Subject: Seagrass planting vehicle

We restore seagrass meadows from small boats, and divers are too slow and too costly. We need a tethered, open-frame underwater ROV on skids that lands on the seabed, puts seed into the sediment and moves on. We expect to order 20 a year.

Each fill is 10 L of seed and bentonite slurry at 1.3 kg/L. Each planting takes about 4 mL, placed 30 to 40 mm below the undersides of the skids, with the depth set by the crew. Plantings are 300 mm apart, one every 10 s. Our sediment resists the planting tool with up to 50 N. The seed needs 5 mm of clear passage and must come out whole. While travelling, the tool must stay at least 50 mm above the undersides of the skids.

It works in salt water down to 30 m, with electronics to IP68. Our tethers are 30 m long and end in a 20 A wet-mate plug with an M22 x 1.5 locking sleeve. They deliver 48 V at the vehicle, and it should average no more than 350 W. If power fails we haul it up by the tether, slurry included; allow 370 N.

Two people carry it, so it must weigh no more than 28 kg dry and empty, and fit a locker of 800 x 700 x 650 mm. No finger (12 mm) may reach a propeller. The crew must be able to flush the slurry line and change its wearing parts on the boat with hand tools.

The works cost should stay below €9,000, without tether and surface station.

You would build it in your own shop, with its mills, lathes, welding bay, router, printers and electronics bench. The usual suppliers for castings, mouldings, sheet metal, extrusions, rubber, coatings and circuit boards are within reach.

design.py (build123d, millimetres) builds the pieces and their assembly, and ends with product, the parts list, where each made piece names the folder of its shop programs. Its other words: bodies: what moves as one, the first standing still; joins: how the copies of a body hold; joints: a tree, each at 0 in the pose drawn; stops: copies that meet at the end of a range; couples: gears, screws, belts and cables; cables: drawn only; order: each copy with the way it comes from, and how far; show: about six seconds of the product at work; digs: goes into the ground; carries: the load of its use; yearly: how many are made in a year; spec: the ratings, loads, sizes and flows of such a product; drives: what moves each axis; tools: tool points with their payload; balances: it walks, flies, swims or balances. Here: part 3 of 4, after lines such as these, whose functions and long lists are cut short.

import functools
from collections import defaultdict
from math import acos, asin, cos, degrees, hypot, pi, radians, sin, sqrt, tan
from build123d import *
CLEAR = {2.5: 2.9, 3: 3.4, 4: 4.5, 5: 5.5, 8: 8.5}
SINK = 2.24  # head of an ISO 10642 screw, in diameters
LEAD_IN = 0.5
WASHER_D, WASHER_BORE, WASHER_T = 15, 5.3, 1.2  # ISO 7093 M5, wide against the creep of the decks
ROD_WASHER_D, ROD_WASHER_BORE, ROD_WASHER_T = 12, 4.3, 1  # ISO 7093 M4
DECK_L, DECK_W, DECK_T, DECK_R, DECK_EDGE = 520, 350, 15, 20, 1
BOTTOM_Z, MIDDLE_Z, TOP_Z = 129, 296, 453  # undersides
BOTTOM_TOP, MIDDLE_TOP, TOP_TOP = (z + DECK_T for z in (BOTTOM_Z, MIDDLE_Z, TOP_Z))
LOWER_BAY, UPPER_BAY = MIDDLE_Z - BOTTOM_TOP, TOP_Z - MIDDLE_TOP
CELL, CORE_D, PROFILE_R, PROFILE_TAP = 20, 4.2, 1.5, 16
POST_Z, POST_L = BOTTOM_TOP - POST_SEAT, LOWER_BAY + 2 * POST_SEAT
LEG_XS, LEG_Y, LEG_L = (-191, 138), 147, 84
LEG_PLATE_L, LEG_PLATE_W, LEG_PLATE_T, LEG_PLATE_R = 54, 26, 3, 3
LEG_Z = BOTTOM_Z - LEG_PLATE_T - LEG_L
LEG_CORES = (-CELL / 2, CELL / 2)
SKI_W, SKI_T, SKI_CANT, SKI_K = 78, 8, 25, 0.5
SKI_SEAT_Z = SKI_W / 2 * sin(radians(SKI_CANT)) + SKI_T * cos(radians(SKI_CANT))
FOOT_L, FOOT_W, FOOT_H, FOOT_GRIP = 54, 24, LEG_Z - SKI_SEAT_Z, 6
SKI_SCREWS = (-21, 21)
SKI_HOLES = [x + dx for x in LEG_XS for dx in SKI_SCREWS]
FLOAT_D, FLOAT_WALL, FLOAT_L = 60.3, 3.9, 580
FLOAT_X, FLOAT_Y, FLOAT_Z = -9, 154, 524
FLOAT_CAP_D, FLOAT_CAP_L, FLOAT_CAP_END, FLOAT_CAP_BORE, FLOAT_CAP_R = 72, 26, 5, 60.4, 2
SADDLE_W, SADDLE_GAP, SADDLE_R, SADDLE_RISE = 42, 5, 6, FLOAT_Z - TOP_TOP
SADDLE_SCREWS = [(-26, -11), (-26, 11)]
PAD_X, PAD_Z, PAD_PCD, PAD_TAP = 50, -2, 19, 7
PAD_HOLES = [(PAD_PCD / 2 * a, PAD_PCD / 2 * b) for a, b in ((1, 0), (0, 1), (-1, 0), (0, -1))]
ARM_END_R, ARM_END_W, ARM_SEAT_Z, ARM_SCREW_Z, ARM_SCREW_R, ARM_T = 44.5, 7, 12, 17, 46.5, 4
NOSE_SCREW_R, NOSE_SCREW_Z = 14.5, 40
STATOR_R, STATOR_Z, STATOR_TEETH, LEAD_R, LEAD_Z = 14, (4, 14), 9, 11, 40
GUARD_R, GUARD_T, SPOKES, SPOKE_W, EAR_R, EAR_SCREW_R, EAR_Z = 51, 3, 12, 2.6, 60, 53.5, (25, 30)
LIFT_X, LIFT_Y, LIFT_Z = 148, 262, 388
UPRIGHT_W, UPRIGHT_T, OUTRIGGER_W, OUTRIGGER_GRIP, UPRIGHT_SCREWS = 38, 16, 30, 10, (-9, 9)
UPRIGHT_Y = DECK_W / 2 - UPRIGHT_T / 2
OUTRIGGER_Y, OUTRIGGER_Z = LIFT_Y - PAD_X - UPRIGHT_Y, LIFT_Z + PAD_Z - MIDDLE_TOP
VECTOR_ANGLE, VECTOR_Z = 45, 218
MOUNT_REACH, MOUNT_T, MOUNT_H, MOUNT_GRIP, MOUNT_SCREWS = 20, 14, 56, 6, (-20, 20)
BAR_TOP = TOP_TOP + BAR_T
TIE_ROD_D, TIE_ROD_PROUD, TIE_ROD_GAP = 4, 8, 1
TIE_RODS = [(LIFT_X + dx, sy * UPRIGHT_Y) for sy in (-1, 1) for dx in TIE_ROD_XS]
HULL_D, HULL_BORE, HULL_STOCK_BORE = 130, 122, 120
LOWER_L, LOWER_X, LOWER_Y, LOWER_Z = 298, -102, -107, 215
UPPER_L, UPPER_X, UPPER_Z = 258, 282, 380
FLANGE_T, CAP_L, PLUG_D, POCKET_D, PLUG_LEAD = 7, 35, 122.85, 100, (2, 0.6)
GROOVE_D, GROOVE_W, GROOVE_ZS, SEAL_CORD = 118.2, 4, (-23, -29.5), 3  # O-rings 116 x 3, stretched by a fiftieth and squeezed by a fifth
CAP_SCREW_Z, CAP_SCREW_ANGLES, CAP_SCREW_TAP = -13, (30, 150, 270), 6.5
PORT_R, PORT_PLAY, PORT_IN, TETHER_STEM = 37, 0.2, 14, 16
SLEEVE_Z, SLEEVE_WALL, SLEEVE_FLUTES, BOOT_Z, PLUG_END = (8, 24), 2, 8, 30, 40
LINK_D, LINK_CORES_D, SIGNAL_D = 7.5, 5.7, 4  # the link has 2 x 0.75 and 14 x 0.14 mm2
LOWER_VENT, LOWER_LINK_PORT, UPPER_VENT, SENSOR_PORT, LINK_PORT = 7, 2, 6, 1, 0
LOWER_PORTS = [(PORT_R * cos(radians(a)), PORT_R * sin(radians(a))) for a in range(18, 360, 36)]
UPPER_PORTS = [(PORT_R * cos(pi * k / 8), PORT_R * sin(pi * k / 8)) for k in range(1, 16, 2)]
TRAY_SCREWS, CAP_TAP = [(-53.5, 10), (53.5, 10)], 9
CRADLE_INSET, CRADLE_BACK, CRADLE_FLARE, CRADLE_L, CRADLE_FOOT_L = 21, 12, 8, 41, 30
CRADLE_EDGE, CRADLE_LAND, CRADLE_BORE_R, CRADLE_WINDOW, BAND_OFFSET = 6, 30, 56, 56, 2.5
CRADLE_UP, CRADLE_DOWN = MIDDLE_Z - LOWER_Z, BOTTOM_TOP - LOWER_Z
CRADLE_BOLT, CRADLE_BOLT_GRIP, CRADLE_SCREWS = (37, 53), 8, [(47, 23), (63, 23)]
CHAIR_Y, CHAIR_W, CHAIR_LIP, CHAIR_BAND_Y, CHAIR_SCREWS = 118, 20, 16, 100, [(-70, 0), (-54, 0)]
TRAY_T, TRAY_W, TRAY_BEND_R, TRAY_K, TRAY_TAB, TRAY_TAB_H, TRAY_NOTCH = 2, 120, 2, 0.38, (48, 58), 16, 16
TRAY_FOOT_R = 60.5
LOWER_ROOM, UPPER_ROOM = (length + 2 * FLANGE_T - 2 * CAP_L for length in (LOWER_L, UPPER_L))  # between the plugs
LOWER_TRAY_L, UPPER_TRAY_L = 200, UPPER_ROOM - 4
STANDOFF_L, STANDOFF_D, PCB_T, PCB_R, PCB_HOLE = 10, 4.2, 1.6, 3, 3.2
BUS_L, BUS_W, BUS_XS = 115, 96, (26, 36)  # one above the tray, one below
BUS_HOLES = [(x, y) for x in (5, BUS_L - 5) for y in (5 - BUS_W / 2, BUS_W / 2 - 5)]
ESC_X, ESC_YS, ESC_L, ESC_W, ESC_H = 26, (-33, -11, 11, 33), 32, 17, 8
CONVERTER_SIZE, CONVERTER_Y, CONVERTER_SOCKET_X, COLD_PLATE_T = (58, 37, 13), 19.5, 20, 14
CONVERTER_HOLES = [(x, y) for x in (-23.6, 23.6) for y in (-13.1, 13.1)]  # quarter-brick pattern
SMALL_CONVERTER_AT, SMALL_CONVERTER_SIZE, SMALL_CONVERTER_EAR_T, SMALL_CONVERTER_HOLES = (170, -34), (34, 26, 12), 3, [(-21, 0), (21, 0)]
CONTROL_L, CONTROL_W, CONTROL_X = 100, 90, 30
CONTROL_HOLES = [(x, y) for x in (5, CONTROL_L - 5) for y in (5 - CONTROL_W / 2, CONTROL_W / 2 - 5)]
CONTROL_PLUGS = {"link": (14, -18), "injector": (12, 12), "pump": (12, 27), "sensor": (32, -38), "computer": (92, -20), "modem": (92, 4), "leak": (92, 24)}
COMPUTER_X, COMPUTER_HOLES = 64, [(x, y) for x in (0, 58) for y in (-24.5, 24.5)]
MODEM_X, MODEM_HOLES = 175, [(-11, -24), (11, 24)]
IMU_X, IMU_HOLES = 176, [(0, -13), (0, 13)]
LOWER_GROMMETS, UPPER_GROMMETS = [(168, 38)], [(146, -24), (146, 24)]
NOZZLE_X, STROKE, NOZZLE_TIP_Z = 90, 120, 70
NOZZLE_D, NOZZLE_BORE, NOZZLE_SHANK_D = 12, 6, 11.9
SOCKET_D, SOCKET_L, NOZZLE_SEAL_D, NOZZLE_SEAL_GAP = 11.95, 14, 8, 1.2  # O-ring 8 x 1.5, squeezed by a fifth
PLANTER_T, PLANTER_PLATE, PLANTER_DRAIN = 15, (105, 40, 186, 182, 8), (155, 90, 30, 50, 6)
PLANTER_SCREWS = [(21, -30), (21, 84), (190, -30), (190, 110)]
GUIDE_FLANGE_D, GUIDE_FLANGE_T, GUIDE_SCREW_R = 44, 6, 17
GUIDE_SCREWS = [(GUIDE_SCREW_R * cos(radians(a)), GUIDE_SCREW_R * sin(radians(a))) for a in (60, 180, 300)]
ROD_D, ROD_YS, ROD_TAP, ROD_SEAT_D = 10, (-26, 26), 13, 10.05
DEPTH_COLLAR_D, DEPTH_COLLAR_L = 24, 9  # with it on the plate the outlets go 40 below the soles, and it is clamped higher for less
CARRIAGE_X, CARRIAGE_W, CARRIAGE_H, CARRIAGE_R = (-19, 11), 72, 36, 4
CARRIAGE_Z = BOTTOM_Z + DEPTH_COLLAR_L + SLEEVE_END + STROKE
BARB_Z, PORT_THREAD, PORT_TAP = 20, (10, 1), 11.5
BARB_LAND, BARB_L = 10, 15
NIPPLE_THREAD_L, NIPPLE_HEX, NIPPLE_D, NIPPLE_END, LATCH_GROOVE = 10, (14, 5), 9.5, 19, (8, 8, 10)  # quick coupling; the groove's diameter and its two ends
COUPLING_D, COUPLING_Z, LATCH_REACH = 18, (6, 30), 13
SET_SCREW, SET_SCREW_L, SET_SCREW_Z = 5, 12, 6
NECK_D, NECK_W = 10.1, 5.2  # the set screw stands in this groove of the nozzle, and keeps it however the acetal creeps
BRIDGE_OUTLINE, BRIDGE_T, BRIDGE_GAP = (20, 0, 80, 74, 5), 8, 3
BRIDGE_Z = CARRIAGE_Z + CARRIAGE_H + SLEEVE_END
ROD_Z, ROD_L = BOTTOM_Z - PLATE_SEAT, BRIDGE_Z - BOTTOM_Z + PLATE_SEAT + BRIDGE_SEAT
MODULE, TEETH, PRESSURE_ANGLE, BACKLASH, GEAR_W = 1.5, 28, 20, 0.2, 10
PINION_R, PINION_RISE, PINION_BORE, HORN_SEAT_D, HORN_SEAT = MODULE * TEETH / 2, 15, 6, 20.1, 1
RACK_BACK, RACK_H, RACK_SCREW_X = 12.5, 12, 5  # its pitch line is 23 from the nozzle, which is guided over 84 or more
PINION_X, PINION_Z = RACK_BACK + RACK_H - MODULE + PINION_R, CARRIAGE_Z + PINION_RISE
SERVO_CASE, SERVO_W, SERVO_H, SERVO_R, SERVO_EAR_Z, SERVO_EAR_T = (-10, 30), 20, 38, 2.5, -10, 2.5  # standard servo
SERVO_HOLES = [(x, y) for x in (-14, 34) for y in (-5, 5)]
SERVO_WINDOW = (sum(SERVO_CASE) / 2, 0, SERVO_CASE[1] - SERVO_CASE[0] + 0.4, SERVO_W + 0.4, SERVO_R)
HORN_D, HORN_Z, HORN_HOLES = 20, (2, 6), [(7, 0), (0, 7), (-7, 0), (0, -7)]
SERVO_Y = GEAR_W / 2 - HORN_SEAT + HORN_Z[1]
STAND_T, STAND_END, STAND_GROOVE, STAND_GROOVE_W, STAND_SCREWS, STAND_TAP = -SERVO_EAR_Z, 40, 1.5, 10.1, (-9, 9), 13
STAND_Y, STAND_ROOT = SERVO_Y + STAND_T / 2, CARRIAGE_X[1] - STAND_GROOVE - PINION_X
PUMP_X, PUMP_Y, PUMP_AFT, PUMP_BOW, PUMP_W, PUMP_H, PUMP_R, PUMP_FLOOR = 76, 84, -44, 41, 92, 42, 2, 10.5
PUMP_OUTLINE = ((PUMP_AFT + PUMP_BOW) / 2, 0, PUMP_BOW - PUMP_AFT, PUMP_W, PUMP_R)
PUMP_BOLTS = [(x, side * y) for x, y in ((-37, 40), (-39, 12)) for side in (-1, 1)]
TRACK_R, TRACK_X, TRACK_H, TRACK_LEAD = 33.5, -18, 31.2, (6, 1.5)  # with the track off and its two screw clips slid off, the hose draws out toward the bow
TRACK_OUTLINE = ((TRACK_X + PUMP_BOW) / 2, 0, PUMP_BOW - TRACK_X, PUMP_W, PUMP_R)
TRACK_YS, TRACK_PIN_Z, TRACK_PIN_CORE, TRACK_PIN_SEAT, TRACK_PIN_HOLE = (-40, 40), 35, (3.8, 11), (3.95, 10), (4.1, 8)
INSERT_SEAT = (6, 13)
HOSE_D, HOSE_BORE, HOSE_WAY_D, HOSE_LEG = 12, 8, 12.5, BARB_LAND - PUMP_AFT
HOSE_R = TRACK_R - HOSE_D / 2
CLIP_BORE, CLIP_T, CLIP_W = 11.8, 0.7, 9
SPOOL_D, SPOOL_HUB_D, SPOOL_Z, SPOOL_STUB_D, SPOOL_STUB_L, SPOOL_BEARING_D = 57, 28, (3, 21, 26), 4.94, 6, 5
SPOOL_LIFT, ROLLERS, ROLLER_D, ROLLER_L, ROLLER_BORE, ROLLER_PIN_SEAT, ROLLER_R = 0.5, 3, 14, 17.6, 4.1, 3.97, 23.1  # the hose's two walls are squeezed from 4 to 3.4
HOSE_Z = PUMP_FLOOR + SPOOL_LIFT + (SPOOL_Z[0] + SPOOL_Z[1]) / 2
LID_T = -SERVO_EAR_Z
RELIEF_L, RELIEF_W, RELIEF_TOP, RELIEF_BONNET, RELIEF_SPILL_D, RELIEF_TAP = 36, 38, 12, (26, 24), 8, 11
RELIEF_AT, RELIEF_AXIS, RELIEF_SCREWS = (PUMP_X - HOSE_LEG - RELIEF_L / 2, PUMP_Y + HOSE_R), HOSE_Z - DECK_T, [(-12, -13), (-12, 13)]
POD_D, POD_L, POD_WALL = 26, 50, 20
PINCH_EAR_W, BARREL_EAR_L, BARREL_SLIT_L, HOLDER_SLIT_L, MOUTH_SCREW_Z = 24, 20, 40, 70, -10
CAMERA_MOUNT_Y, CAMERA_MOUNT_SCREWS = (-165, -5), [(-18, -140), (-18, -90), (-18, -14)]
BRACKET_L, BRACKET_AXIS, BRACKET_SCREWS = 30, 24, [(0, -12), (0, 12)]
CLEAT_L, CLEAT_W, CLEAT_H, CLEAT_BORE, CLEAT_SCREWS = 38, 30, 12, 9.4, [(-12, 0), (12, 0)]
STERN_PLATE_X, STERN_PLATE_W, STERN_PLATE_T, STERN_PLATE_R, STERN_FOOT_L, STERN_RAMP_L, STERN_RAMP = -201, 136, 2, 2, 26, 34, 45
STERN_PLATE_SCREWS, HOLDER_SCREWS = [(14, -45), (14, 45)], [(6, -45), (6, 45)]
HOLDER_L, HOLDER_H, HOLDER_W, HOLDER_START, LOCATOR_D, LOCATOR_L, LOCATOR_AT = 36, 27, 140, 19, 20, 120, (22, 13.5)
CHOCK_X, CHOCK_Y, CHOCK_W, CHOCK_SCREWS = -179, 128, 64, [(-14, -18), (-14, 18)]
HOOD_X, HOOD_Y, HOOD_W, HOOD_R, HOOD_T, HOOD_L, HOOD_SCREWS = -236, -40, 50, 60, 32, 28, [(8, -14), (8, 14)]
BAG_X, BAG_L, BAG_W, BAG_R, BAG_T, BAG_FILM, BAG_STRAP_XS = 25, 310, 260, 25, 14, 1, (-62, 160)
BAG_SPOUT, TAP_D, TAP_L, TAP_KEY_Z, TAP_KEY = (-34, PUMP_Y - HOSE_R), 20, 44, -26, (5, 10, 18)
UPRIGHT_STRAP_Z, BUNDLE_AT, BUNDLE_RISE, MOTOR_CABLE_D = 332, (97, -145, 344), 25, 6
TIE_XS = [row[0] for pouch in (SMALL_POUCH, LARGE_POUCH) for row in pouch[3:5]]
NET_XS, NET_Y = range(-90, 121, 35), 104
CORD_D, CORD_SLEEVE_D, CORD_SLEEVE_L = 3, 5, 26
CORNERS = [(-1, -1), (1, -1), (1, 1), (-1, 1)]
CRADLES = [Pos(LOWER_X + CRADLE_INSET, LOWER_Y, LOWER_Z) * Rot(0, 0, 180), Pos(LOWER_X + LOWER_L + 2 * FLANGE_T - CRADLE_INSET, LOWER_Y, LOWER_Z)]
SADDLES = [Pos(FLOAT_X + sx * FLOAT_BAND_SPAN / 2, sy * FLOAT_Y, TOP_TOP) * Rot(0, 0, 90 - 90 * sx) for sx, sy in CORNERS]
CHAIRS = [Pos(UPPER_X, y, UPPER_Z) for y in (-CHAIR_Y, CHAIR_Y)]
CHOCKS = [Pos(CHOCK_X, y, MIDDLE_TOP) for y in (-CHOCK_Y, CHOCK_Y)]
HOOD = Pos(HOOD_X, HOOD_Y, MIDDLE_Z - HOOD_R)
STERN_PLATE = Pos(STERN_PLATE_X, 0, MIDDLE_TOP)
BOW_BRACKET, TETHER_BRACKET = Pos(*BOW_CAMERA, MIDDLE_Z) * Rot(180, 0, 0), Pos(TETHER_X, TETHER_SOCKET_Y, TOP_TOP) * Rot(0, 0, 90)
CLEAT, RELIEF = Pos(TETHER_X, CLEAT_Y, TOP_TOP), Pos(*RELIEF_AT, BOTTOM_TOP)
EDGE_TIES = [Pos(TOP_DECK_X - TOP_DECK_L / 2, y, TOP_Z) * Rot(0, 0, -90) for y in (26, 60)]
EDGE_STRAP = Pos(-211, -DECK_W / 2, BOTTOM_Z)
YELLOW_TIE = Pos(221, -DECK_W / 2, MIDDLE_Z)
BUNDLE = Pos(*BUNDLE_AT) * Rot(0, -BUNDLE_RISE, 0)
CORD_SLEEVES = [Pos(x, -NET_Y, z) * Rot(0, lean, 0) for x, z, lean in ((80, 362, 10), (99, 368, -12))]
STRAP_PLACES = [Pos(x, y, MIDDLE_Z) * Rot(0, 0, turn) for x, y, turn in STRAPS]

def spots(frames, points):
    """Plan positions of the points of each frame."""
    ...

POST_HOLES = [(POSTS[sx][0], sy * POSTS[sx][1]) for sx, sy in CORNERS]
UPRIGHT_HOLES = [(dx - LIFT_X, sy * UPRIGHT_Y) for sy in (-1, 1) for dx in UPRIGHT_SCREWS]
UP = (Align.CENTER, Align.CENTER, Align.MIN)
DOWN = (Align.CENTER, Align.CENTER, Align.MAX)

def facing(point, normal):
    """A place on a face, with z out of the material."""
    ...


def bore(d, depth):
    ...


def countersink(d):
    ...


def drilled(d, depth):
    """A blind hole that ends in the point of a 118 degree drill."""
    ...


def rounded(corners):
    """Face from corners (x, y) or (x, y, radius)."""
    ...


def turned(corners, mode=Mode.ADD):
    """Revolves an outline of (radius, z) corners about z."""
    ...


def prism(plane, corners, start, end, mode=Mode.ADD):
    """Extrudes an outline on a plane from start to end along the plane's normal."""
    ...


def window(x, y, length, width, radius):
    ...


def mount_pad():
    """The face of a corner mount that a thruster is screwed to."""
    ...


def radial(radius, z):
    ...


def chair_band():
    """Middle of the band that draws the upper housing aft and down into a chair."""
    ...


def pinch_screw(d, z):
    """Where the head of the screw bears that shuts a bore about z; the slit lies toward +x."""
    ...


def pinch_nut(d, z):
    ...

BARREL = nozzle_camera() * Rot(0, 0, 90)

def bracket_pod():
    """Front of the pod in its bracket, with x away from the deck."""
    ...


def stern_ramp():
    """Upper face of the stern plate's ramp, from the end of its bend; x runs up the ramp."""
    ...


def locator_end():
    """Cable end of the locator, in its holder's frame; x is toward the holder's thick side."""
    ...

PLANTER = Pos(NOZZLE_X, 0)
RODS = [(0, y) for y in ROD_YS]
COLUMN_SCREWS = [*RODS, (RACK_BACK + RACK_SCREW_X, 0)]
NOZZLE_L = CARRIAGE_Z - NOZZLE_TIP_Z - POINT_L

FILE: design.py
def make_pump_body():
    """A floor for spool and track, and a block aft that carries the lid and lets the hose's two legs through."""
    with BuildPart() as part:
        prism(Plane.XY, window(*PUMP_OUTLINE), 0, PUMP_H)
        prism(Plane.XY, window(*TRACK_OUTLINE[:4], 0), PUMP_FLOOR, PUMP_H, Mode.SUBTRACT)
        with Locations((0, 0, PUMP_H)):
            bore(2 * TRACK_R, PUMP_H - PUMP_FLOOR)
            bore(SPOOL_BEARING_D, PUMP_H)
            with Locations(PUMP_BOLTS):
                bore(CLEAR[4], PUMP_H)
        with Locations([facing((PUMP_AFT, y, HOSE_Z), (-1, 0, 0)) for y in (-HOSE_R, HOSE_R)]):
            bore(HOSE_WAY_D, -PUMP_AFT)
        with Locations([facing((TRACK_X, y, HOSE_Z), (1, 0, 0)) for y in TRACK_YS]):
            drilled(*INSERT_SEAT)
        with Locations([facing((TRACK_X, y, TRACK_PIN_Z), (1, 0, 0)) for y in TRACK_YS]):
            drilled(*TRACK_PIN_CORE)
            bore(*TRACK_PIN_SEAT)
    return part.part


def make_pump_track():
    """Two screws draw it onto its dowels, and so pinch the hose that lies round the rollers; z = 0 is the pump's floor."""
    lead, flare = TRACK_LEAD
    side = [(0, TRACK_R), (TRACK_X + lead, TRACK_R), (TRACK_X, TRACK_R + flare)]
    with BuildPart() as part:
        prism(Plane.XY, window(*TRACK_OUTLINE), 0, TRACK_H)
        prism(Plane.XY, side + [(x, -y) for x, y in side[::-1]], 0, TRACK_H, Mode.SUBTRACT)
        with Locations((0, 0, TRACK_H)):
            bore(2 * TRACK_R, TRACK_H)
        with Locations([facing((TRACK_X, y, HOSE_Z - PUMP_FLOOR), (-1, 0, 0)) for y in TRACK_YS]):
            bore(CLEAR[5], PUMP_BOW - TRACK_X)
        with Locations([facing((TRACK_X, y, TRACK_PIN_Z - PUMP_FLOOR), (-1, 0, 0)) for y in TRACK_YS]):
            drilled(*TRACK_PIN_HOLE)
    return part.part


def make_pump_lid():
    """In the servo's frame."""
    with BuildPart() as part:
        prism(Plane.XY, window(*PUMP_OUTLINE), -LID_T, 0)
        prism(Plane.XY, window(*SERVO_WINDOW), -LID_T, 0, Mode.SUBTRACT)
        with Locations(PUMP_BOLTS):
            bore(CLEAR[4], LID_T)
        with Locations(SERVO_HOLES):
            bore(3, LID_T)
    return part.part


ROLLER_PINS = [(ROLLER_R * cos(2 * pi * k / ROLLERS), ROLLER_R * sin(2 * pi * k / ROLLERS)) for k in range(ROLLERS)]


def make_pump_spool():
    """Carries the rollers between its flanges; its stub runs in the pump's floor."""
    low, high, top = SPOOL_Z
    r, hub, stub = SPOOL_D / 2, SPOOL_HUB_D / 2, SPOOL_STUB_D / 2
    with BuildPart() as part:
        turned([(0, -SPOOL_STUB_L), (stub - LEAD_IN, -SPOOL_STUB_L), (stub, LEAD_IN - SPOOL_STUB_L), (stub, 0), (r, 0), (r, low), (hub, low), (hub, high), (r, high), (r, top), (0, top)])
        with Locations((0, 0, top)):
            bore(HORN_SEAT_D, HORN_SEAT)
            with Locations(ROLLER_PINS):
                bore(ROLLER_PIN_SEAT, top)
        with Locations([facing((*at, 0), (0, 0, -1)) for at in HORN_HOLES]):
            bore(CLEAR[3], top)
            countersink(3 * SINK)
    return part.part


def make_roller():
    with BuildPart() as part:
        Cylinder(ROLLER_D / 2, ROLLER_L, align=UP)
        with Locations((0, 0, ROLLER_L)):
            bore(ROLLER_BORE, ROLLER_L)
    return part.part


def make_pump_hose():
    with BuildPart() as part:
        with BuildLine() as way:
            Line((-HOSE_LEG, -HOSE_R), (0, -HOSE_R))
            ThreePointArc((0, -HOSE_R), (HOSE_R, 0), (0, HOSE_R))
            Line((0, HOSE_R), (-HOSE_LEG, HOSE_R))
        with BuildSketch(Plane.YZ.offset(-HOSE_LEG)), Locations((-HOSE_R, 0)):
            Circle(HOSE_D / 2)
            Circle(HOSE_BORE / 2, mode=Mode.SUBTRACT)
        sweep(path=way.line)
    return part.part


def barb(start, way):
    """Hose tail: a land for the clip behind one barb."""
    land, tip = start + way * BARB_LAND, start + way * BARB_L
    return [(HOSE_BORE / 2, start), (HOSE_BORE / 2, land), (HOSE_BORE / 2 + 0.5, land), (HOSE_BORE / 2 - 0.3, tip), (NOZZLE_BORE / 2, tip)]


def make_hose_clip():
    """Mini screw clip, as drawn up; it opens and shuts again. Its nut is toward +x, and the screw's head toward +y."""
    r = CLIP_BORE / 2
    with BuildPart() as part:
        Cylinder(r + CLIP_T, CLIP_W)
        with Locations((r + 2.5, 0)):
            Box(7, 7, CLIP_W)
        with Locations(facing((r + 3, 3.5, 0), (0, 1, 0))):
            Cylinder(1.5, 9, align=DOWN)
            Cylinder(3, 3, align=UP)
            with Locations((0, 0, 3)):
                Box(0.8, 6, 1, align=DOWN, mode=Mode.SUBTRACT)
        Cylinder(r, CLIP_W, mode=Mode.SUBTRACT)
    return part.part


def make_hose_joiner():
    with BuildPart() as part:
        turned([*barb(0, -1)[::-1], (6, 0), (6, 2), *barb(2, 1)])
    return part.part


def make_coupling_nipple():
    (af, hex_l), (groove, low, high), r, stem = NIPPLE_HEX, LATCH_GROOVE, NOZZLE_BORE / 2, NIPPLE_D / 2
    with BuildPart() as part:
        with BuildSketch():
            RegularPolygon(af / 2, 6, major_radius=False)
            Circle(r, mode=Mode.SUBTRACT)
        extrude(amount=hex_l)
        turned([(r, -NIPPLE_THREAD_L), (PORT_THREAD[0] / 2, -NIPPLE_THREAD_L), (PORT_THREAD[0] / 2, 0), (stem, 0), (stem, low), (groove / 2, low), (groove / 2, high), (stem, high), (stem, NIPPLE_END), (r, NIPPLE_END)])
    return part.part


def make_coupling_socket():
    """Its thumb latch, toward +x, stands in the nipple's groove; in the nipple's frame."""
    (mouth, back), (groove, low, high), stem = COUPLING_Z, LATCH_GROOVE, NIPPLE_D / 2
    with BuildPart() as part:
        turned([(stem, mouth), (COUPLING_D / 2, mouth, 1), (COUPLING_D / 2, back - 4), (HOSE_D / 2, back), *barb(back, 1), (NOZZLE_BORE / 2, NIPPLE_END), (stem, NIPPLE_END)])
        prism(Plane.XY, [(groove / 2, -4), (LATCH_REACH, -4), (LATCH_REACH, 4), (groove / 2, 4)], low, high)
        prism(Plane.YZ, window(0, low + 5, 10, 12, 2), LATCH_REACH - 1.5, LATCH_REACH)
    return part.part


def make_relief_valve():
    """The slurry runs straight through along x; past the set pressure it lifts a sprung diaphragm, and leaves by the port in its base, z = 0."""
    (bonnet_d, bonnet_h), top = RELIEF_BONNET, RELIEF_AXIS + RELIEF_TOP
    tail = revolve(Plane.XZ * rounded([(NOZZLE_BORE / 2, 0), *barb(0, 1)]), Axis.Z)
    with BuildPart() as part:
        prism(Plane.XY, window(0, 0, RELIEF_L, RELIEF_W, 3), 0, top)
        turned([(0, top), (bonnet_d / 2, top), (bonnet_d / 2, top + 5), (8, top + 8), (8, top + bonnet_h, 1), (0, top + bonnet_h)])
        with Locations([facing((side * RELIEF_L / 2, 0, RELIEF_AXIS), (side, 0, 0)) for side in (-1, 1)]):
            add(tail)
            bore(NOZZLE_BORE, RELIEF_L)
        with Locations(facing((0, 0, 0), (0, 0, -1))):
            bore(RELIEF_SPILL_D, RELIEF_AXIS / 2)
        with Locations([facing((*at, 0), (0, 0, -1)) for at in RELIEF_SCREWS]):
            bore(5, RELIEF_TAP)
    return part.part


def make_depth_collar():
    """Split clamping collar with its screw."""
    with BuildPart() as part:
        Cylinder(DEPTH_COLLAR_D / 2, DEPTH_COLLAR_L, align=UP)
        with Locations((0, 0, DEPTH_COLLAR_L)):
            bore(ROD_D, DEPTH_COLLAR_L)
        Box(DEPTH_COLLAR_D, 1, DEPTH_COLLAR_L, align=(Align.MAX, Align.CENTER, Align.MIN), mode=Mode.SUBTRACT)
        with Locations(facing((-(DEPTH_COLLAR_D + ROD_D) / 4, 0, DEPTH_COLLAR_L / 2), (0, -1, 0))):
            Cylinder(1.5, 10)
            with Locations((0, 0, 3)):
                Cylinder(3, DEPTH_COLLAR_D / 2, align=UP, mode=Mode.SUBTRACT)
                Cylinder(2.7, 3, align=UP)
    return part.part


# ---------------------------------------------------------------- standard parts

NUTS = {"ISO10511 M3": (5.5, 4), "ISO10511 M4": (7, 5), "ISO7040 M5": (8, 6.2), "ISO7040 M8": (13, 9.2), "ISO4035 M10": (16, 5), "ISO4035 M12": (18, 6), "ISO4035 M16": (24, 8)}


def washer(d, hole, thickness):
    with BuildPart() as part:
        Cylinder(d / 2, thickness, align=UP)
        with Locations((0, 0, thickness)):
            bore(hole, thickness)
    return part.part


def make_washer():
    return washer(WASHER_D, WASHER_BORE, WASHER_T)


def make_rod_washer():
    return washer(ROD_WASHER_D, ROD_WASHER_BORE, ROD_WASHER_T)


@functools.cache
def make_standard(name):
    """Screws, nuts, inserts, pins and O-rings, by their designation."""
    kind, size = name.split()
    d, length = (*map(float, size.lstrip("M").split("x")), 0)[:2]
    r = d / 2
    shank = [(0, -length), (r - 0.1 * d, -length), (r, 0.1 * d - length)]
    pan = lambda across, high: [(r, 0), (across / 2, 0), (across / 2, 0.55 * high), (0.33 * across, high), (0, high)]
    outline = {
        "ISO4762": lambda: [*shank, (r, 0), (0.75 * d + 0.5, 0), (0.75 * d + 0.5, d), (0, d)],
        "ISO7380": lambda: [*shank, (r, 0), (0.95 * d, 0), (0.95 * d, 0.08 * d), (0.75 * d, 0.4 * d, d / 2), (0.38 * d, 0.55 * d), (0, 0.55 * d)],
        "ISO10642": lambda: [*shank, (r, r - SINK * r), (SINK * r, 0), (0, 0)],
        "ISO7045": lambda: [*shank, *pan(5 + 1.2 * (d - 2.5), 0.82 * d)],
        "ISO4026": lambda: [*shank, (r, 0), (0, 0)],
        "ROD": lambda: [*shank, (r, 0), (0, 0)],
        "TAPPING": lambda: [(0, -length), (0.1 * d, -length), (r, 0.8 * d - length), *pan(1.9 * d, 0.83 * d)],
        "INSERT": lambda: window(r + 0.25, -length / 2, 0.5, length, 0),
        "STANDOFF": lambda: [(r, 0), (STANDOFF_D / 2, 0), (STANDOFF_D / 2, length), (r, length)],
        "ISO2338": lambda: [(0, 0), (r - 0.4, 0), (r, 0.4), (r, length - 0.4), (r - 0.4, length), (0, length)],
    }
    with BuildPart() as part:
        if kind == "ORING":
            Torus(r + length / 2, length / 2)
        elif name in NUTS:
            with BuildSketch():
                RegularPolygon(NUTS[name][0] / 2, 6, major_radius=False)
                Circle(r, mode=Mode.SUBTRACT)
            extrude(amount=NUTS[name][1])
        else:
            turned(outline[kind]())
        top = part.part.bounding_box().max.Z
        if kind in ("ISO4762", "ISO7380", "ISO10642", "ISO4026"):
            with BuildSketch(Plane.XY.offset(top)):
                RegularPolygon(d * {"ISO4762": 0.4, "ISO4026": 0.25}.get(kind, 0.31), 6, major_radius=False)
            extrude(amount=-0.4 * d, mode=Mode.SUBTRACT)
        if kind in ("ISO7045", "TAPPING"):
            with Locations((0, 0, top)), PolarLocations(0, 2, 0, 180):
                Box(d, 0.22 * d, 0.45 * d, align=DOWN, mode=Mode.SUBTRACT)
    return part.part


# ---------------------------------------------------------------- assembly, in its order

PLACES, BODIES, JOINS, ORDER = defaultdict(list), defaultdict(list, frame=[]), [], []
FLIP = Rot(180, 0, 0)
X, Y, Z = Vector(1, 0, 0), Vector(0, 1, 0), Vector(0, 0, 1)


def point(frame, *at):
    return (frame * Pos(*at)).position


def heading(frame, way=Z):
    return [round(v, 4) for v in point(frame, *way) - frame.position]


def put(piece, places, body=None):
    """Adds copies of a piece, and gives their names."""
    places = places if isinstance(places, list) else [places]
    names = [f"{piece}-{len(PLACES[piece]) + k + 1}" for k in range(len(places))]
    PLACES[piece] += places
    BODIES[body or "frame"] += names
    return names


def start(piece, place, body=None):
    """The steps of a sub-assembly that begins with this piece, and the copy's name."""
    names = put(piece, place, body)
    return [{"put": names}], names[0]


def fit(steps, piece, places, way=Z, travel=60, body=None, to=None, by=None, in_place=None):
    """Adds copies and their steps: each comes from 'way' in its own frame, and is joined 'to' a copy 'by' a press, glue or the like."""
    names, ways = put(piece, places, body), defaultdict(list)
    for name, place in zip(names, PLACES[piece][-len(names):]):
        ways[tuple(heading(place, way))].append(name)
    steps += [{"put": some, **({"in_place": in_place} if in_place else {"from": list(way), "travel": travel})} for way, some in ways.items()]
    JOINS.extend([name, to, by] for name in names if by)
    return names


def bring(steps, name, group, way, travel):
    """Builds a sub-assembly aside and puts it in."""
    steps += [{"group": name, "steps": group}, {"put": ["@" + name], "from": list(way), "travel": travel}]


def above(points, z, frame=Location()):
    return [frame * Pos(x, y, z) for x, y in points]


def below(points, z, frame=Location()):
    return [at * FLIP for at in above(points, z, frame)]


def bolt(steps, piece, places):
    fit(steps, "Washer", places)
    return fit(steps, piece, [at * Pos(0, 0, WASHER_T) for at in places])

def thruster(name, at, hand):
    """Steps that put the guards on one thruster."""
    ring = lambda r, z, count, first: [at * Rot(0, 0, first + 360 * k / count) * Pos(r, 0, z) for k in range(count)]
    stator, *fixed = [copy for piece in ("Stator", "Motor base", "Duct", "Nose cone", "Tail cone") for copy in put(piece, at)]
    fixed += put("Nose screw", ring(NOSE_SCREW_R, NOSE_SCREW_Z, 2, 90)) + put("Arm screw", [p * Rot(0, 90, 0) for p in ring(ARM_SCREW_R, ARM_SCREW_Z, 4, 0)])
    rotor, propeller = [copy for piece in ("Rotor", hand + " propeller") for copy in put(piece, at, name + " propeller")]
    steps = [{"put": [stator, *fixed, rotor, propeller]}]
    fit(steps, "Inlet guard", at, travel=80)
    fit(steps, "Outlet guard", at, -Z, 100)
    fit(steps, "Cone screw", ring(EAR_SCREW_R, EAR_Z[1], 2, 90))
    MOTORS[name] = (at, stator, rotor)
    return steps


MOTORS = {}
SIDES = {(-1, -1): "aft starboard", (1, -1): "bow starboard", (1, 1): "bow port", (-1, 1): "aft port"}
hand = lambda sx, sy: "Right" if sx * sy > 0 else "Left"


def legs(steps):
    for y in (-LEG_Y, LEG_Y):
        for x in LEG_XS:
            leg, _ = start("Leg", Pos(x, y, LEG_Z))
            at = Pos(x, y, SKI_SEAT_Z) * Rot(0, 0, 180 * (y > 0))
            foot, name = start("Ski foot", at)
            fit(foot, "Foot insert", [at * Rot(180 - SKI_CANT, 0, 0) * Pos(dx, 0) for dx in SKI_SCREWS], to=name, by="press")
            bring(leg, name, foot, -Z, 60)
            fit(leg, "Foot screw", below([(dx, 0) for dx in LEG_CORES], FOOT_H - FOOT_GRIP, at))
            fit(steps, "Leg plate", Pos(x, y, BOTTOM_Z - LEG_PLATE_T), -Z)
            bring(steps, "leg on " + name, leg, -Z, 60)
            bolt(steps, "Long bolt", above([(x + dx, y) for dx in LEG_CORES], BOTTOM_TOP))


def cable_ties(steps):
    fit(steps, "Edge tie", EDGE_TIES, in_place="tied", to="Top deck-1", by="tie")
    fit(steps, "Edge strap", EDGE_STRAP, in_place="tied", to="Bottom deck-1", by="tie")
    fit(steps, "Yellow tie", YELLOW_TIE, in_place="tied", to="Middle deck-1", by="tie")
    fit(steps, "Upright strap", Pos(LIFT_X, UPRIGHT_Y, UPRIGHT_STRAP_Z) * Rot(0, -90, 0), in_place="tied", to="Blue upright-2", by="tie")
    fit(steps, "Bundle strap", BUNDLE, in_place="tied")
    steps.append({"put": put("Cord sleeve", CORD_SLEEVES), "path": [[0, 0, -CORD_SLEEVE_L], [-70, 0, 0], [0, -250, 0]]})


def skis(steps):
    for side in (-1, 1):
        at = Pos(0, side * LEG_Y, SKI_SEAT_Z) * Rot(side * SKI_CANT, 0, 0) * Pos(0, 0, -SKI_T)
        fit(steps, "Ski", at, -Z, 100)
        fit(steps, "Ski screw", below([(x, 0) for x in SKI_HOLES], 0, at))


CARRIAGE = Pos(NOZZLE_X, 0, CARRIAGE_Z)
INLET = CARRIAGE * Plane((CARRIAGE_X[0], 0, BARB_Z), Y, -X).location
INJECTOR_SERVO = PLANTER * Pos(PINION_X, SERVO_Y, PINION_Z) * Rot(90, 0, 0)
PUMP = Pos(PUMP_X, PUMP_Y, BOTTOM_Z)
PUMP_SERVO = PUMP * Pos(0, 0, PUMP_H) * FLIP
SPOOL = PUMP * Pos(0, 0, PUMP_FLOOR + SPOOL_LIFT)
JOINER, RELIEF_IN = (PUMP * facing((-HOSE_LEG, y, HOSE_Z), -X) for y in (-HOSE_R, HOSE_R))
RELIEF_OUT = RELIEF_IN * Pos(0, 0, RELIEF_L)
SPOUT = Plane((*BAG_SPOUT, MIDDLE_TOP - TAP_L), Y, -Z).location


def clip(tail, z, way=1):
    """Place of the clip on the hose tail that begins at z; its screw is turned from above where the hose lies level, and else from port."""
    axis = Vector(heading(tail))
    return Plane(point(tail, 0, 0, z + way * BARB_LAND / 2), (Y if abs(axis.Z) > 0.5 else Z).cross(axis), axis).location


def coupling(steps, at, body=None):
    """Screws a quick coupling into its port, and clips the hose on."""
    steps.append({"put": put("Coupling nipple", at, body) + put("Coupling socket", at, body), "from": heading(at), "travel": 30})
    fit(steps, "Hose clip", clip(at, COUPLING_Z[1]), travel=30, body=body)


def servo(steps, kind, at, case_body, horn_body, screw):
    """Both parts of a servo go into a window from behind."""
    steps.append({"put": put(kind + " servo", at, case_body) + put(kind + " servo horn", at, horn_body), "from": heading(at, -Z), "travel": 60})
    fit(steps, screw, below(SERVO_HOLES, SERVO_EAR_Z - SERVO_EAR_T, at), body=case_body)


def injector(steps):
    fit(steps, "Planter plate", Pos(0, 0, BOTTOM_Z), -Z, 150)
    bolt(steps, "Long bolt", above(PLANTER_SCREWS, BOTTOM_TOP))
    fit(steps, "Guide rod", above(RODS, ROD_Z, PLANTER))
    fit(steps, "Rack", PLANTER * Pos(RACK_BACK, 0, ROD_Z))
    fit(steps, "Rod screw", below(COLUMN_SCREWS, BOTTOM_Z - PLANTER_T, PLANTER), travel=140)
    fit(steps, "Nozzle bush", PLANTER * Pos(0, 0, BOTTOM_Z - PLANTER_T), -Z)
    fit(steps, "Bush screw", below(GUIDE_SCREWS, BOTTOM_Z - PLANTER_T - GUIDE_FLANGE_T, PLANTER), travel=140)
    fit(steps, "Depth collar", PLANTER * Pos(*RODS[0], BOTTOM_Z) * Rot(0, 0, -90), travel=200, to="Guide rod-1", by="clamp")
    slide, carriage = start("Carriage", CARRIAGE, "carriage")
    fit(slide, "Rod sleeve", above(RODS, 0, CARRIAGE), -Z, body="carriage", to=carriage, by="press")
    fit(slide, "Circlip", above(RODS, CARRIAGE_H, CARRIAGE), body="carriage", in_place="opened")
    fit(slide, "Nozzle seal", CARRIAGE * Pos(0, 0, SOCKET_L - NOZZLE_SEAL_GAP / 2), -Z, body="carriage")
    lance, nozzle = start("Nozzle", CARRIAGE, "carriage")
    fit(lance, "Nozzle point", CARRIAGE * Pos(0, 0, -NOZZLE_L), -Z, body="carriage", to=nozzle, by="press")
    bring(slide, "nozzle", lance, -Z, 150)
    fit(slide, "Set screw", CARRIAGE * facing((-NECK_D / 2 - SET_SCREW_L, 0, SET_SCREW_Z), -X), body="carriage")
    bring(steps, "slide", slide, Z, 250)
    drive, _ = start("Servo stand", INJECTOR_SERVO, "carriage")
    servo(drive, "Injector", INJECTOR_SERVO, "carriage", "pinion", "Servo screw")
    pinion = INJECTOR_SERVO * Pos(0, 0, HORN_Z[1] - HORN_SEAT) * FLIP
    fit(drive, "Pinion", pinion, -Z, body="pinion")
    fit(drive, "Pinion screw", below(HORN_HOLES, -GEAR_W, pinion), body="pinion")
    bring(steps, "injector drive", drive, X, 60)
    fit(steps, "Stand screw", [CARRIAGE * facing((CARRIAGE_X[0], STAND_Y, PINION_RISE + z), -X) for z in STAND_SCREWS], body="carriage")
    fit(steps, "Bridge", PLANTER * Pos(0, 0, BRIDGE_Z) * FLIP, -Z)
    fit(steps, "Rod screw", above(COLUMN_SCREWS, BRIDGE_Z + BRIDGE_T, PLANTER))
    coupling(steps, INLET, "carriage")


def pump(steps):
    group, body = start("Pump body", PUMP)
    fit(group, "Pump insert", [PUMP * facing((TRACK_X, y, HOSE_Z), X) for y in TRACK_YS], to=body, by="press")
    fit(group, "Track pin", [PUMP * facing((TRACK_X - TRACK_PIN_SEAT[1], y, TRACK_PIN_Z), X) for y in TRACK_YS], to=body, by="press")
    bring(steps, body, group, Z, 200)
    rotor, spool = start("Pump spool", SPOOL, "pump rotor")
    for k, at in enumerate(ROLLER_PINS):
        fit(rotor, "Roller", SPOOL * Pos(*at, (SPOOL_Z[0] + SPOOL_Z[1] - ROLLER_L) / 2) * Rot(0, 0, 360 * k / ROLLERS), X, body=f"roller {k + 1}")
    fit(rotor, "Roller pin", above(ROLLER_PINS, 0, SPOOL), body="pump rotor", to=spool, by="press")
    head, _ = start("Pump lid", PUMP_SERVO)
    servo(head, "Pump", PUMP_SERVO, "frame", "pump rotor", "Lid screw")
    bring(head, "pump rotor", rotor, -Z, 60)
    fit(head, "Spool screw", below(HORN_HOLES, 0, SPOOL), body="pump rotor")
    bring(steps, "pump head", head, Z, 200)
    fit(steps, "Pump bolt", above(PUMP_BOLTS, PUMP_H + LID_T, PUMP), travel=200)
    hose, = fit(steps, "Pump hose", PUMP * Pos(0, 0, HOSE_Z), in_place="threaded")  # round the bare rollers, and its legs aft through the block
    fit(steps, "Hose clip", [clip(at, 0, -1) for at in (JOINER, RELIEF_IN)], to=hose, by="clamp")  # they bear on the block, so the rollers cannot drag the hose along
    fit(steps, "Hose joiner", JOINER, to=hose, by="press")
    valve, = put("Relief valve", RELIEF)
    steps.append({"put": [valve], "path": [[-BARB_L - 2, 0, 0], [0, 0, 100]]})
    JOINS.append([valve, hose, "press"])
    bolt(steps, "Short bolt", below(RELIEF_SCREWS, -DECK_T, RELIEF))
    fit(steps, "Hose clip", [clip(JOINER, 2), clip(RELIEF_OUT, 0)], travel=30)
    steps.append({"put": put("Pump track", PUMP * Pos(0, 0, PUMP_FLOOR)), "path": [[60, 0, 0], [0, 0, 15], [150, 0, 0]]})
    fit(steps, "Track screw", [PUMP * facing((PUMP_BOW, y, HOSE_Z), X) for y in TRACK_YS], travel=80)


def pod_in(steps, piece, at, mount, d, screw_z, travel=90):
    """Slides a sealed unit into its slit bore, and draws that shut."""
    fit(steps, "Pinch nut", at * pinch_nut(d, screw_z), travel=30)
    fit(steps, piece, at, travel=travel, to=mount, by="clamp")
    fit(steps, "Pinch screw", at * pinch_screw(d, screw_z))


def bracket(steps, piece, at):
    group, name = start("Pod bracket", at)
    pod_in(group, piece, at * bracket_pod(), name, POD_D, -POD_L / 2)
    bring(steps, name, group, heading(at), 80)
    fit(steps, "Deck screw", below(BRACKET_SCREWS, -DECK_T, at))


CAMERA_MOUNT = Pos(0, 0, BOTTOM_Z)


def camera_mount(steps):
    group, name = start("Camera mount", CAMERA_MOUNT)
    pod_in(group, "Camera", CAMERA_MOUNT * BARREL, name, POD_D, MOUTH_SCREW_Z)
    bring(steps, name, group, -Z, 150)
    fit(steps, "Deck screw", above(CAMERA_MOUNT_SCREWS, BOTTOM_TOP))


def corner_posts(steps):
    for (sx, sy), post in zip(CORNERS, POST_HOLES):
        name = SIDES[sx, sy] + " vector"
        at = Pos(*post, VECTOR_Z) * Rot(180 * (sy < 0), 0, 0) * Rot(0, 180 * (sx < 0), 0)
        outward = Rot(0, 0, VECTOR_ANGLE) * Pos(MOUNT_REACH + PAD_X, 0, 0)
        group, mount = start("Corner mount", at)
        fit(group, "Mount insert", [at * facing((CELL / 2, 0, z), -X) for z in MOUNT_SCREWS], to=mount, by="press")
        bring(group, name, thruster(name, at * outward * Plane((0, 0, 0), -X, -Y).location * Pos(0, 0, -PAD_Z), hand(sx, sy)), heading(at * mount_pad()), 60)
        fit(group, "Mount screw", below(PAD_HOLES, -MOUNT_GRIP, at * mount_pad()))
        fit(group, "Post", Pos(*post, POST_Z), -sx * X)
        bolt(group, "Long bolt", [at * facing((-CELL / 2, 0, z), -X) for z in MOUNT_SCREWS])
        bring(steps, name + " post", group, Z, 200)
        bolt(steps, "Socket bolt", below([post], BOTTOM_Z))


LOWER = Plane((LOWER_X, LOWER_Y, LOWER_Z), -Y, -X).location
UPPER = Plane((UPPER_X, -UPPER_L / 2 - FLANGE_T, UPPER_Z), X, -Y).location
tray_top = lambda housing: housing * Plane((0, -TRAY_T / 2, -CAP_L), -Z, Y).location
tray_under = lambda housing: tray_top(housing) * Pos(0, 0, TRAY_T) * FLIP
BUSES = [side(LOWER) * Pos(x, 0, STANDOFF_L) for side, x in zip((tray_top, tray_under), BUS_XS)]
# Each converter lies across the tray from its board, so that its leads make half a turn, and let the cap come off far enough to unplug them
CONVERTERS = [side(LOWER) * Plane((LOWER_ROOM + CAP_L - COLD_PLATE_T, 0, TRAY_T / 2 - CONVERTER_Y), Y, -X).location for side in (tray_top, tray_under)]
SMALL_CONVERTER = tray_top(LOWER) * Pos(*SMALL_CONVERTER_AT, TRAY_T)
CONTROL, MODEM = (tray_top(UPPER) * Pos(x, 0, STANDOFF_L) for x in (CONTROL_X, MODEM_X))
COMPUTER, IMU = (tray_under(UPPER) * Pos(x, 0, STANDOFF_L) for x in (COMPUTER_X, IMU_X))
PROBES = [tray_top(at) * Plane((length - TRAY_T, 0, 6 - TRAY_FOOT_R), Y, -X).location for at, length in ((LOWER, LOWER_TRAY_L), (UPPER, UPPER_TRAY_L))]


def lower_tray():
    steps, tray = start("Lower tray", tray_top(LOWER))
    for at in BUSES:
        fit(steps, "Standoff", above(BUS_HOLES, -STANDOFF_L, at), -Z, to=tray, by="press")
    fit(steps, "Leak probe", PROBES[0], to=tray, by="glue")
    fit(steps, "Grommet", above(LOWER_GROMMETS, 0, tray_top(LOWER)))
    fit(steps, "Small converter", SMALL_CONVERTER)
    fit(steps, "Small converter bolt", above(SMALL_CONVERTER_HOLES, SMALL_CONVERTER_EAR_T, SMALL_CONVERTER))
    fit(steps, "Converter nut", below(SMALL_CONVERTER_HOLES, -TRAY_T, SMALL_CONVERTER))
    for at in BUSES:
        group, name = start("Bus board", at)
        fit(group, "Speed controller", above([(ESC_X, y) for y in ESC_YS], PCB_T, at), to=name, by="solder")
        bring(steps, name, group, heading(at), 60)
        fit(steps, "Board screw", above(BUS_HOLES, PCB_T, at))
    return steps


def upper_tray():
    steps, tray = start("Upper tray", tray_top(UPPER))
    fit(steps, "Leak probe", PROBES[1], to=tray, by="glue")
    fit(steps, "Grommet", above(UPPER_GROMMETS, 0, tray_top(UPPER)))
    boards = [("Control board", CONTROL, CONTROL_HOLES), ("Modem", MODEM, MODEM_HOLES), ("Inertial unit", IMU, IMU_HOLES), ("Computer", COMPUTER, COMPUTER_HOLES)]
    for piece, at, holes in boards:
        fit(steps, "Computer standoff" if piece == "Computer" else "Standoff", above(holes, -STANDOFF_L, at), -Z, to=tray, by="press")
    for piece, at, holes in boards:
        fit(steps, piece, at)
        fit(steps, "Computer screw" if piece == "Computer" else "Board screw", above(holes, PCB_T, at))
    return steps


def sealed(piece, at):
    steps, _ = start(piece, at)
    for z in GROOVE_ZS:
        fit(steps, "Seal", at * Pos(0, 0, z), in_place="opened")
    return steps


def far_end(at, length):
    return at * Pos(0, 0, -length - 2 * FLANGE_T) * Rot(0, 180, 0)


def closed(name, tube, length, at, lid, tray, far_lid):
    """Steps that screw a tray to its cap, and close the tube at both ends."""
    bring(lid, name + " tray", tray, heading(at, -Z), 60)
    fit(lid, "Tray screw", below(TRAY_SCREWS, -CAP_L - TRAY_T, at), travel=length)
    steps, _ = start(tube, at * Pos(0, 0, -FLANGE_T))
    for group, end, label in ((lid, at, " electronics"), (far_lid, far_end(at, length), " far cap")):
        bring(steps, name + label, group, heading(end), length + 20)
        fit(steps, "Cap screw", [end * place for place in radial(HULL_D / 2, CAP_SCREW_Z)])
    return steps


def ports(steps, at, points, usual, link, others):
    """Fits a cap's connectors, and gives the places of the usual ones."""
    places = above([p for k, p in enumerate(points) if k != link and k not in others], 0, at)
    fit(steps, usual, places)
    for k, piece in ({link: "Link bulkhead"} | others).items():
        fit(steps, piece, at * Pos(*points[k]))
    fit(steps, "Port nut", below([p for k, p in enumerate(points) if k != link], -FLANGE_T, at))
    fit(steps, "Link nut", below([points[link]], -FLANGE_T, at))
    return places


def cradle_feet(steps, piece, deck_z, screw):
    """The feet stay on their deck for good."""
    side = 1 if deck_z > 0 else -1
    for at in CRADLES:
        group, foot = start(piece, at)
        fit(group, "Cradle insert", [at * facing((*hole, deck_z), side * Z) for hole in CRADLE_SCREWS], to=foot, by="press")
        bring(steps, foot, group, -side * Z, 160)
        bolt(steps, screw, [at * facing((*hole, deck_z + side * DECK_T), side * Z) for hole in CRADLE_SCREWS])


def cradle_joint(at, side, grip=CRADLE_BOLT_GRIP):
    """Where a cradle is screwed to its lower or upper foot."""
    return at * facing((CRADLE_L + grip, CRADLE_BOLT[0], side * CRADLE_BOLT[1]), X)


def cradle(steps, at, way):
    group, name = start("Cradle", at)
    fit(group, "Shell insert", [cradle_joint(at, side, 0) for side in (-1, 1)], to=name, by="press")
    bring(steps, name, group, way, 200)
    fit(steps, "Cradle screw", cradle_joint(at, -1), travel=70)
    return name


def lower_housing(steps, bow_cradle):
    """Comes closed and tested into the built frame. For a fuse it leaves the same way: two bands, the aft cradle's two screws, the plugs, and out to starboard."""
    lid = sealed("Thruster cap", LOWER)
    sockets = ports(lid, LOWER, LOWER_PORTS, "Motor bulkhead", LOWER_LINK_PORT, {LOWER_VENT: "Vent"})
    fit(lid, "Tether bulkhead", LOWER)
    fit(lid, "Bulkhead nut", below([(0, 0)], -FLANGE_T, LOWER))
    cold = sealed("Converter cap", far_end(LOWER, LOWER_L))
    fit(cold, "Converter", CONVERTERS)
    fit(cold, "Converter bolt", [hole for at in CONVERTERS for hole in above(CONVERTER_HOLES, CONVERTER_SIZE[2], at)])
    bring(steps, "lower housing", closed("lower", "Lower tube", LOWER_L, LOWER, lid, lower_tray(), cold), -Y, 250)
    for piece, places in (("Motor plug", sockets), ("Link plug", LOWER * Pos(*LOWER_PORTS[LOWER_LINK_PORT])), ("Tether plug", LOWER)):
        steps.append({"put": put(piece, places), "path": [[-45, 0, 0], [0, -200, 0]]})
    names = [bow_cradle, cradle(steps, CRADLES[0], -Y)]
    fit(steps, "Cradle screw", [cradle_joint(at, 1) for at in CRADLES], travel=70)
    for name, at, turn in zip(names, CRADLES[::-1], (165, -30)):
        band, = fit(steps, "Hull band", at * Pos(0, BAND_OFFSET, 0) * Rot(turn, 0, 0) * Rot(0, 90, 0), in_place="opened", to="Lower tube-1", by="clamp")
        JOINS.append([band, name, "clamp"])


def upper_housing(steps):
    """Comes closed and tested over the bow, and leaves that way once its plugs and two bands are off."""
    lid = sealed("Sensor cap", UPPER)
    sockets = ports(lid, UPPER, UPPER_PORTS, "Signal bulkhead", LINK_PORT, {UPPER_VENT: "Vent", SENSOR_PORT: "Pressure sensor"})
    bring(steps, "upper housing", closed("upper", "Upper tube", UPPER_L, UPPER, lid, upper_tray(), sealed("Blank cap", far_end(UPPER, UPPER_L))), X, 200)
    for name, side in (("Starboard chair-1", -1), ("Port chair-1", 1)):
        band, = fit(steps, "Hull band", Pos(UPPER_X, side * CHAIR_BAND_Y, UPPER_Z) * chair_band() * Rot(0, 80, 0) * Rot(90, 0, 0), in_place="opened", to="Upper tube-1", by="clamp")
        JOINS.append([band, name, "clamp"])
    fit(steps, "Signal plug", sockets)
    fit(steps, "Link plug", UPPER * Pos(*UPPER_PORTS[LINK_PORT]))


HOLDER = STERN_PLATE * stern_ramp() * Pos(HOLDER_START, 0, 0)


def middle_deck():
    steps, _ = start("Middle deck", Pos(0, 0, MIDDLE_Z))
    fit(steps, "Hood", HOOD, -Z)
    fit(steps, "Deck screw", above(HOOD_SCREWS, HOOD_R + DECK_T, HOOD))
    bracket(steps, "Camera", BOW_BRACKET)
    for piece, places, holes in (("Chock", CHOCKS, CHOCK_SCREWS), ("Starboard chair", CHAIRS[:1], CHAIR_SCREWS), ("Port chair", CHAIRS[1:], CHAIR_SCREWS)):
        fit(steps, piece, places)
        fit(steps, "Deck screw", below(spots(places, holes), MIDDLE_Z))
    group, name = start("Stern plate", STERN_PLATE)
    box, holder = start("Locator holder", HOLDER)
    pod_in(box, "Locator", HOLDER * locator_end(), holder, LOCATOR_D, MOUTH_SCREW_Z, 160)
    bring(group, holder, box, heading(HOLDER), 60)
    fit(group, "Holder screw", below(HOLDER_SCREWS, -STERN_PLATE_T, HOLDER))
    bring(steps, name, group, Z, 80)
    fit(steps, "Short bolt", above(STERN_PLATE_SCREWS, STERN_PLATE_T, STERN_PLATE))
    fit(steps, "Washer", below(STERN_PLATE_SCREWS, -DECK_T, STERN_PLATE))
    fit(steps, "Lock nut", below(STERN_PLATE_SCREWS, -DECK_T - WASHER_T, STERN_PLATE))
    for (sx, sy), piece in zip(CORNERS, ("White upright", "Blue upright", "Blue upright", "Yellow upright")):
        name, at = SIDES[sx, sy] + " lift", Pos(sx * LIFT_X, sy * UPRIGHT_Y, MIDDLE_TOP) * Rot(0, 0, 180 * (sy < 0))
        group, upright = start(piece, at)
        ends = [(x, 0) for x in UPRIGHT_SCREWS]
        if sx < 0:
            fit(group, "Upright insert", above(ends, UPPER_BAY, at) + below(ends, 0, at), to=upright, by="press")
        bring(group, name, thruster(name, Pos(sx * LIFT_X, sy * LIFT_Y, LIFT_Z) * Rot(0, 0, -90 * sy), hand(sx, sy)), sy * Y, 60)
        fit(group, "Outrigger screw", [at * facing((a, OUTRIGGER_Y - OUTRIGGER_GRIP, OUTRIGGER_Z + b), -Y) for a, b in PAD_HOLES], travel=80)
        bring(steps, name + " upright", group, Z, 160)
        if sx < 0:
            bolt(steps, "Short bolt", below(ends, -DECK_T, at))
    cradle_feet(steps, "Upper cradle foot", CRADLE_UP, "Short bolt")
    fit(steps, "Tie rod", above(TIE_RODS, BAR_TOP + TIE_ROD_PROUD), travel=220)
    fit(steps, "Rod washer", below(TIE_RODS, MIDDLE_Z))
    fit(steps, "Rod nut", below(TIE_RODS, MIDDLE_Z - ROD_WASHER_T))
    return steps


def top_deck(steps):
    group, _ = start("Top deck", Pos(0, 0, TOP_Z))
    bracket(group, "Tether socket", TETHER_BRACKET)
    fit(group, "Dummy plug", TETHER_BRACKET * bracket_pod(), travel=30)
    fit(group, "Cleat half", CLEAT)
    fit(group, "Cleat half", CLEAT * Pos(0, 0, 2 * CLEAT_H) * FLIP, -Z)
    bolt(group, "Cleat bolt", above(CLEAT_SCREWS, 2 * CLEAT_H, CLEAT))
    fit(group, "Washer", below(CLEAT_SCREWS, -DECK_T, CLEAT))
    fit(group, "Lock nut", below(CLEAT_SCREWS, -DECK_T - WASHER_T, CLEAT))
    saddles = fit(group, "Saddle", SADDLES)
    fit(group, "Deck screw", below(spots(SADDLES, SADDLE_SCREWS), TOP_Z))
    bring(steps, "top deck", group, Z, 100)
    bolt(steps, "Socket bolt", above(UPRIGHT_HOLES, TOP_TOP))
    group, name = start("Lifting bar", Pos(LIFT_X, 0, TOP_TOP))
    fit(group, "Lifting eye", Pos(LIFT_X, 0, BAR_TOP))
    fit(group, "Eye nut", below([(LIFT_X, 0)], TOP_TOP))
    bring(steps, name, group, Z, 80)
    fit(steps, "Rod nut", above(TIE_RODS, BAR_TOP))
    for y, seats in ((-FLOAT_Y, (0, 1)), (FLOAT_Y, (2, 3))):
        at = Pos(FLOAT_X, y, FLOAT_Z) * Rot(0, 90, 0)
        group, pipe = start("Float pipe", at)
        fit(group, "Float cap", [at * end * Pos(0, 0, -FLOAT_L / 2 - FLOAT_CAP_END) for end in (Location(), FLIP)], -Z, to=pipe, by="glue")
        bring(steps, pipe, group, Z, 100)
        for k in seats:
            band, = fit(steps, "Float band", SADDLES[k] * Plane.YZ.shift_origin((0, 0, SADDLE_RISE)).location, in_place="opened", to=pipe, by="clamp")
            JOINS.append([band, saddles[k], "clamp"])


def soft_goods(steps):
    bag, = fit(steps, "Bag", Pos(BAG_X, 0, MIDDLE_TOP), travel=200)
    coupling(steps, SPOUT)
    for name in fit(steps, "Bag strap", [Pos(x, 0, MIDDLE_Z) for x in BAG_STRAP_XS], in_place="tied", to=bag, by="tie"):
        JOINS.append([name, "Middle deck-1", "tie"])
    fit(steps, "Cable strap", STRAP_PLACES, in_place="tied", to="Middle deck-1", by="tie")
    xs = iter(TIE_XS)
    for piece, ties in (("Small pouch", ("Small tie", "Small tie")), ("Large pouch", ("Aft tie", "Bow tie"))):
        name, = fit(steps, piece, Pos(0, -DECK_W / 2, 0), -Y, 120)
        for tie in ties:
            JOINS.append([*fit(steps, tie, Pos(next(xs), -DECK_W / 2, 0), in_place="tied", to=name, by="tie"), "Bottom deck-1", "tie"])


ORDER += start("Bottom deck", Pos(0, 0, BOTTOM_Z))[0]
for stage in (legs, injector, pump, camera_mount, corner_posts):
    stage(ORDER)
cradle_feet(ORDER, "Lower cradle foot", CRADLE_DOWN, "Socket bolt")
BOW_CRADLE = cradle(ORDER, CRADLES[1], Z)
bring(ORDER, "middle deck", middle_deck(), Z, 120)
bolt(ORDER, "Socket bolt", above(POST_HOLES, MIDDLE_TOP))
lower_housing(ORDER, BOW_CRADLE)
for stage in (soft_goods, top_deck, upper_housing, cable_ties, skis):
    stage(ORDER)


# ---------------------------------------------------------------- cables, hoses and cords

def run(d, finish, corners, end="frame"):
    """A cable along straight runs, each corner rounded as widely as its neighbours allow."""
    corners = [Vector(c) for c in corners]
    spans = [b - a for a, b in zip(corners, corners[1:])]
    ways = [span.normalized() for span in spans]
    turns = [0, *(tan(radians(a.get_angle(b)) / 2) for a, b in zip(ways, ways[1:])), 0]
    room = [span.length / max(a + b, 1e-9) for span, a, b in zip(spans, turns, turns[1:])]
    through = [(corners[0], ways[0])]
    for k, corner in enumerate(corners[1:-1], 1):
        radius, before, after = min(room[k - 1], room[k], 90), ways[k - 1], ways[k]
        stations = [(corner - before * radius * turns[k], before), (corner + after * radius * turns[k], after)]
        if turns[k] > 0.5:
            stations.insert(1, (corner + (after - before).normalized() * radius * (hypot(1, turns[k]) - 1), (before + after).normalized()))
        through += [station for station in stations[:1 + 2 * (turns[k] > 1e-3)] if (station[0] - through[-1][0]).length > 2]
    through = [station for station in through if (station[0] - corners[-1]).length > 2] + [(corners[-1], ways[-1])]
    bodies = ["frame"] * (len(through) - 1) + [end]
    return {"d": d, "finish": finish, "through": [[body, [round(v, 2) for v in at], [round(v, 3) for v in way]] for body, (at, way) in zip(bodies, through)]}


def swinging(cable, body, tail):
    """Adds the free span by which a cable reaches a moving body; tail: a point that it comes from, and its points on that body."""
    cable["through"] += [[body, [round(v, 2) for v in at], [round(v, 3) for v in (at - before).normalized()]] for before, at in zip(tail, tail[1:])]
    return cable


def along(frame, *points):
    return [point(frame, *at) for at in points]


def pigtail(housing, at):
    """Straight into the back of a bulkhead connector."""
    return along(housing, (*at, -PORT_IN - 12), (*at, -PORT_IN))


def plugged(housing, at, straight):
    """Straight out of a plug."""
    return along(housing, (*at, PLUG_END), (*at, PLUG_END + straight))


def drop(frame, at, height, plug=8):
    """Down into an upright plug on a board."""
    return along(frame, (*at, height), (*at, PCB_T + plug))


def motor_cable(name, bus, controller, port, way):
    """Three cores from a speed controller to its bulkhead, and from the plug on that to the stator's splice."""
    socket = (ESC_X - ESC_L / 2 - 5, ESC_YS[controller], PCB_T + 5)
    lead = along(MOTORS[name][0], (66, 0, LEAD_Z), (42, 0, LEAD_Z), (LEAD_R + 3, 0, LEAD_Z))
    return [run(MOTOR_CABLE_D, SHEATH, [*along(BUSES[bus], socket, (socket[0] - 13, *socket[1:])), *pigtail(LOWER, LOWER_PORTS[port])]),
            run(MOTOR_CABLE_D, SHEATH, [*plugged(LOWER, LOWER_PORTS[port], 20), *way, *lead])]

def half_turn(bus, y, z, x, radius, socket, pole):
    """From the tray's end, half way round the tube, into one pole of a converter's socket."""
    side, way = (LOWER_TOP, LOWER_UNDER)[bus], 1 if socket > 0 else -1
    top = CAP_L - COLD_PLATE_T
    return [*along(side, (x, y, z), (x, way * radius, z), (x, way * radius, TRAY_T / 2 - CONVERTER_Y - pole)), *along(CONVERTERS[bus], (socket, pole, top + LOWER_ROOM - x), (socket, pole, top))]


def lacing(near, far, rise=11, sleeve=None, tail=0):
    """A cord between two holes of the top deck, knotted under it; its starboard end may hang down to a sleeve, its port end as a bare tail."""
    start = along(sleeve, (0, 0, 0), (0, 0, CORD_SLEEVE_L + 12)) + [(near, -NET_Y, TOP_Z - 12)] if sleeve else [(near, -NET_Y, TOP_Z - 4)]
    across = [*[(near, -NET_Y, TOP_TOP + z) for z in (-1, rise)], *[(far, NET_Y, TOP_TOP + z) for z in (rise, -1, -DECK_T - 1, -DECK_T - 8)]]
    return run(CORD_D, CORD, [*start, *across, (far - tail / 5, NET_Y - tail / 3, TOP_Z - 12 - tail)])


def usb(y, z, port):
    """From a socket of the computer to a bulkhead of the upper cap."""
    return run(SIGNAL_D, SHEATH, [*along(COMPUTER, (-24.5, y, PCB_T + z), (-36, y, PCB_T + z)), *pigtail(UPPER, UPPER_PORTS[port])])


def control(d, header, port, height):
    """From a header of the control board to a bulkhead of the upper cap."""
    x, y = CONTROL_PLUGS[header]
    return run(d, SHEATH, [*drop(CONTROL, (x, y), height)[::-1], point(CONTROL, x - 32, y, height), *pigtail(UPPER, UPPER_PORTS[port])])


def signal_lead(port, way):
    return run(SIGNAL_D, SHEATH, [*plugged(UPPER, UPPER_PORTS[port], 18), *way])


SHEATH, RED_WIRE, CORD = "#121214 plastic", "#c02020 plastic", "#b9bcc0 fabric"
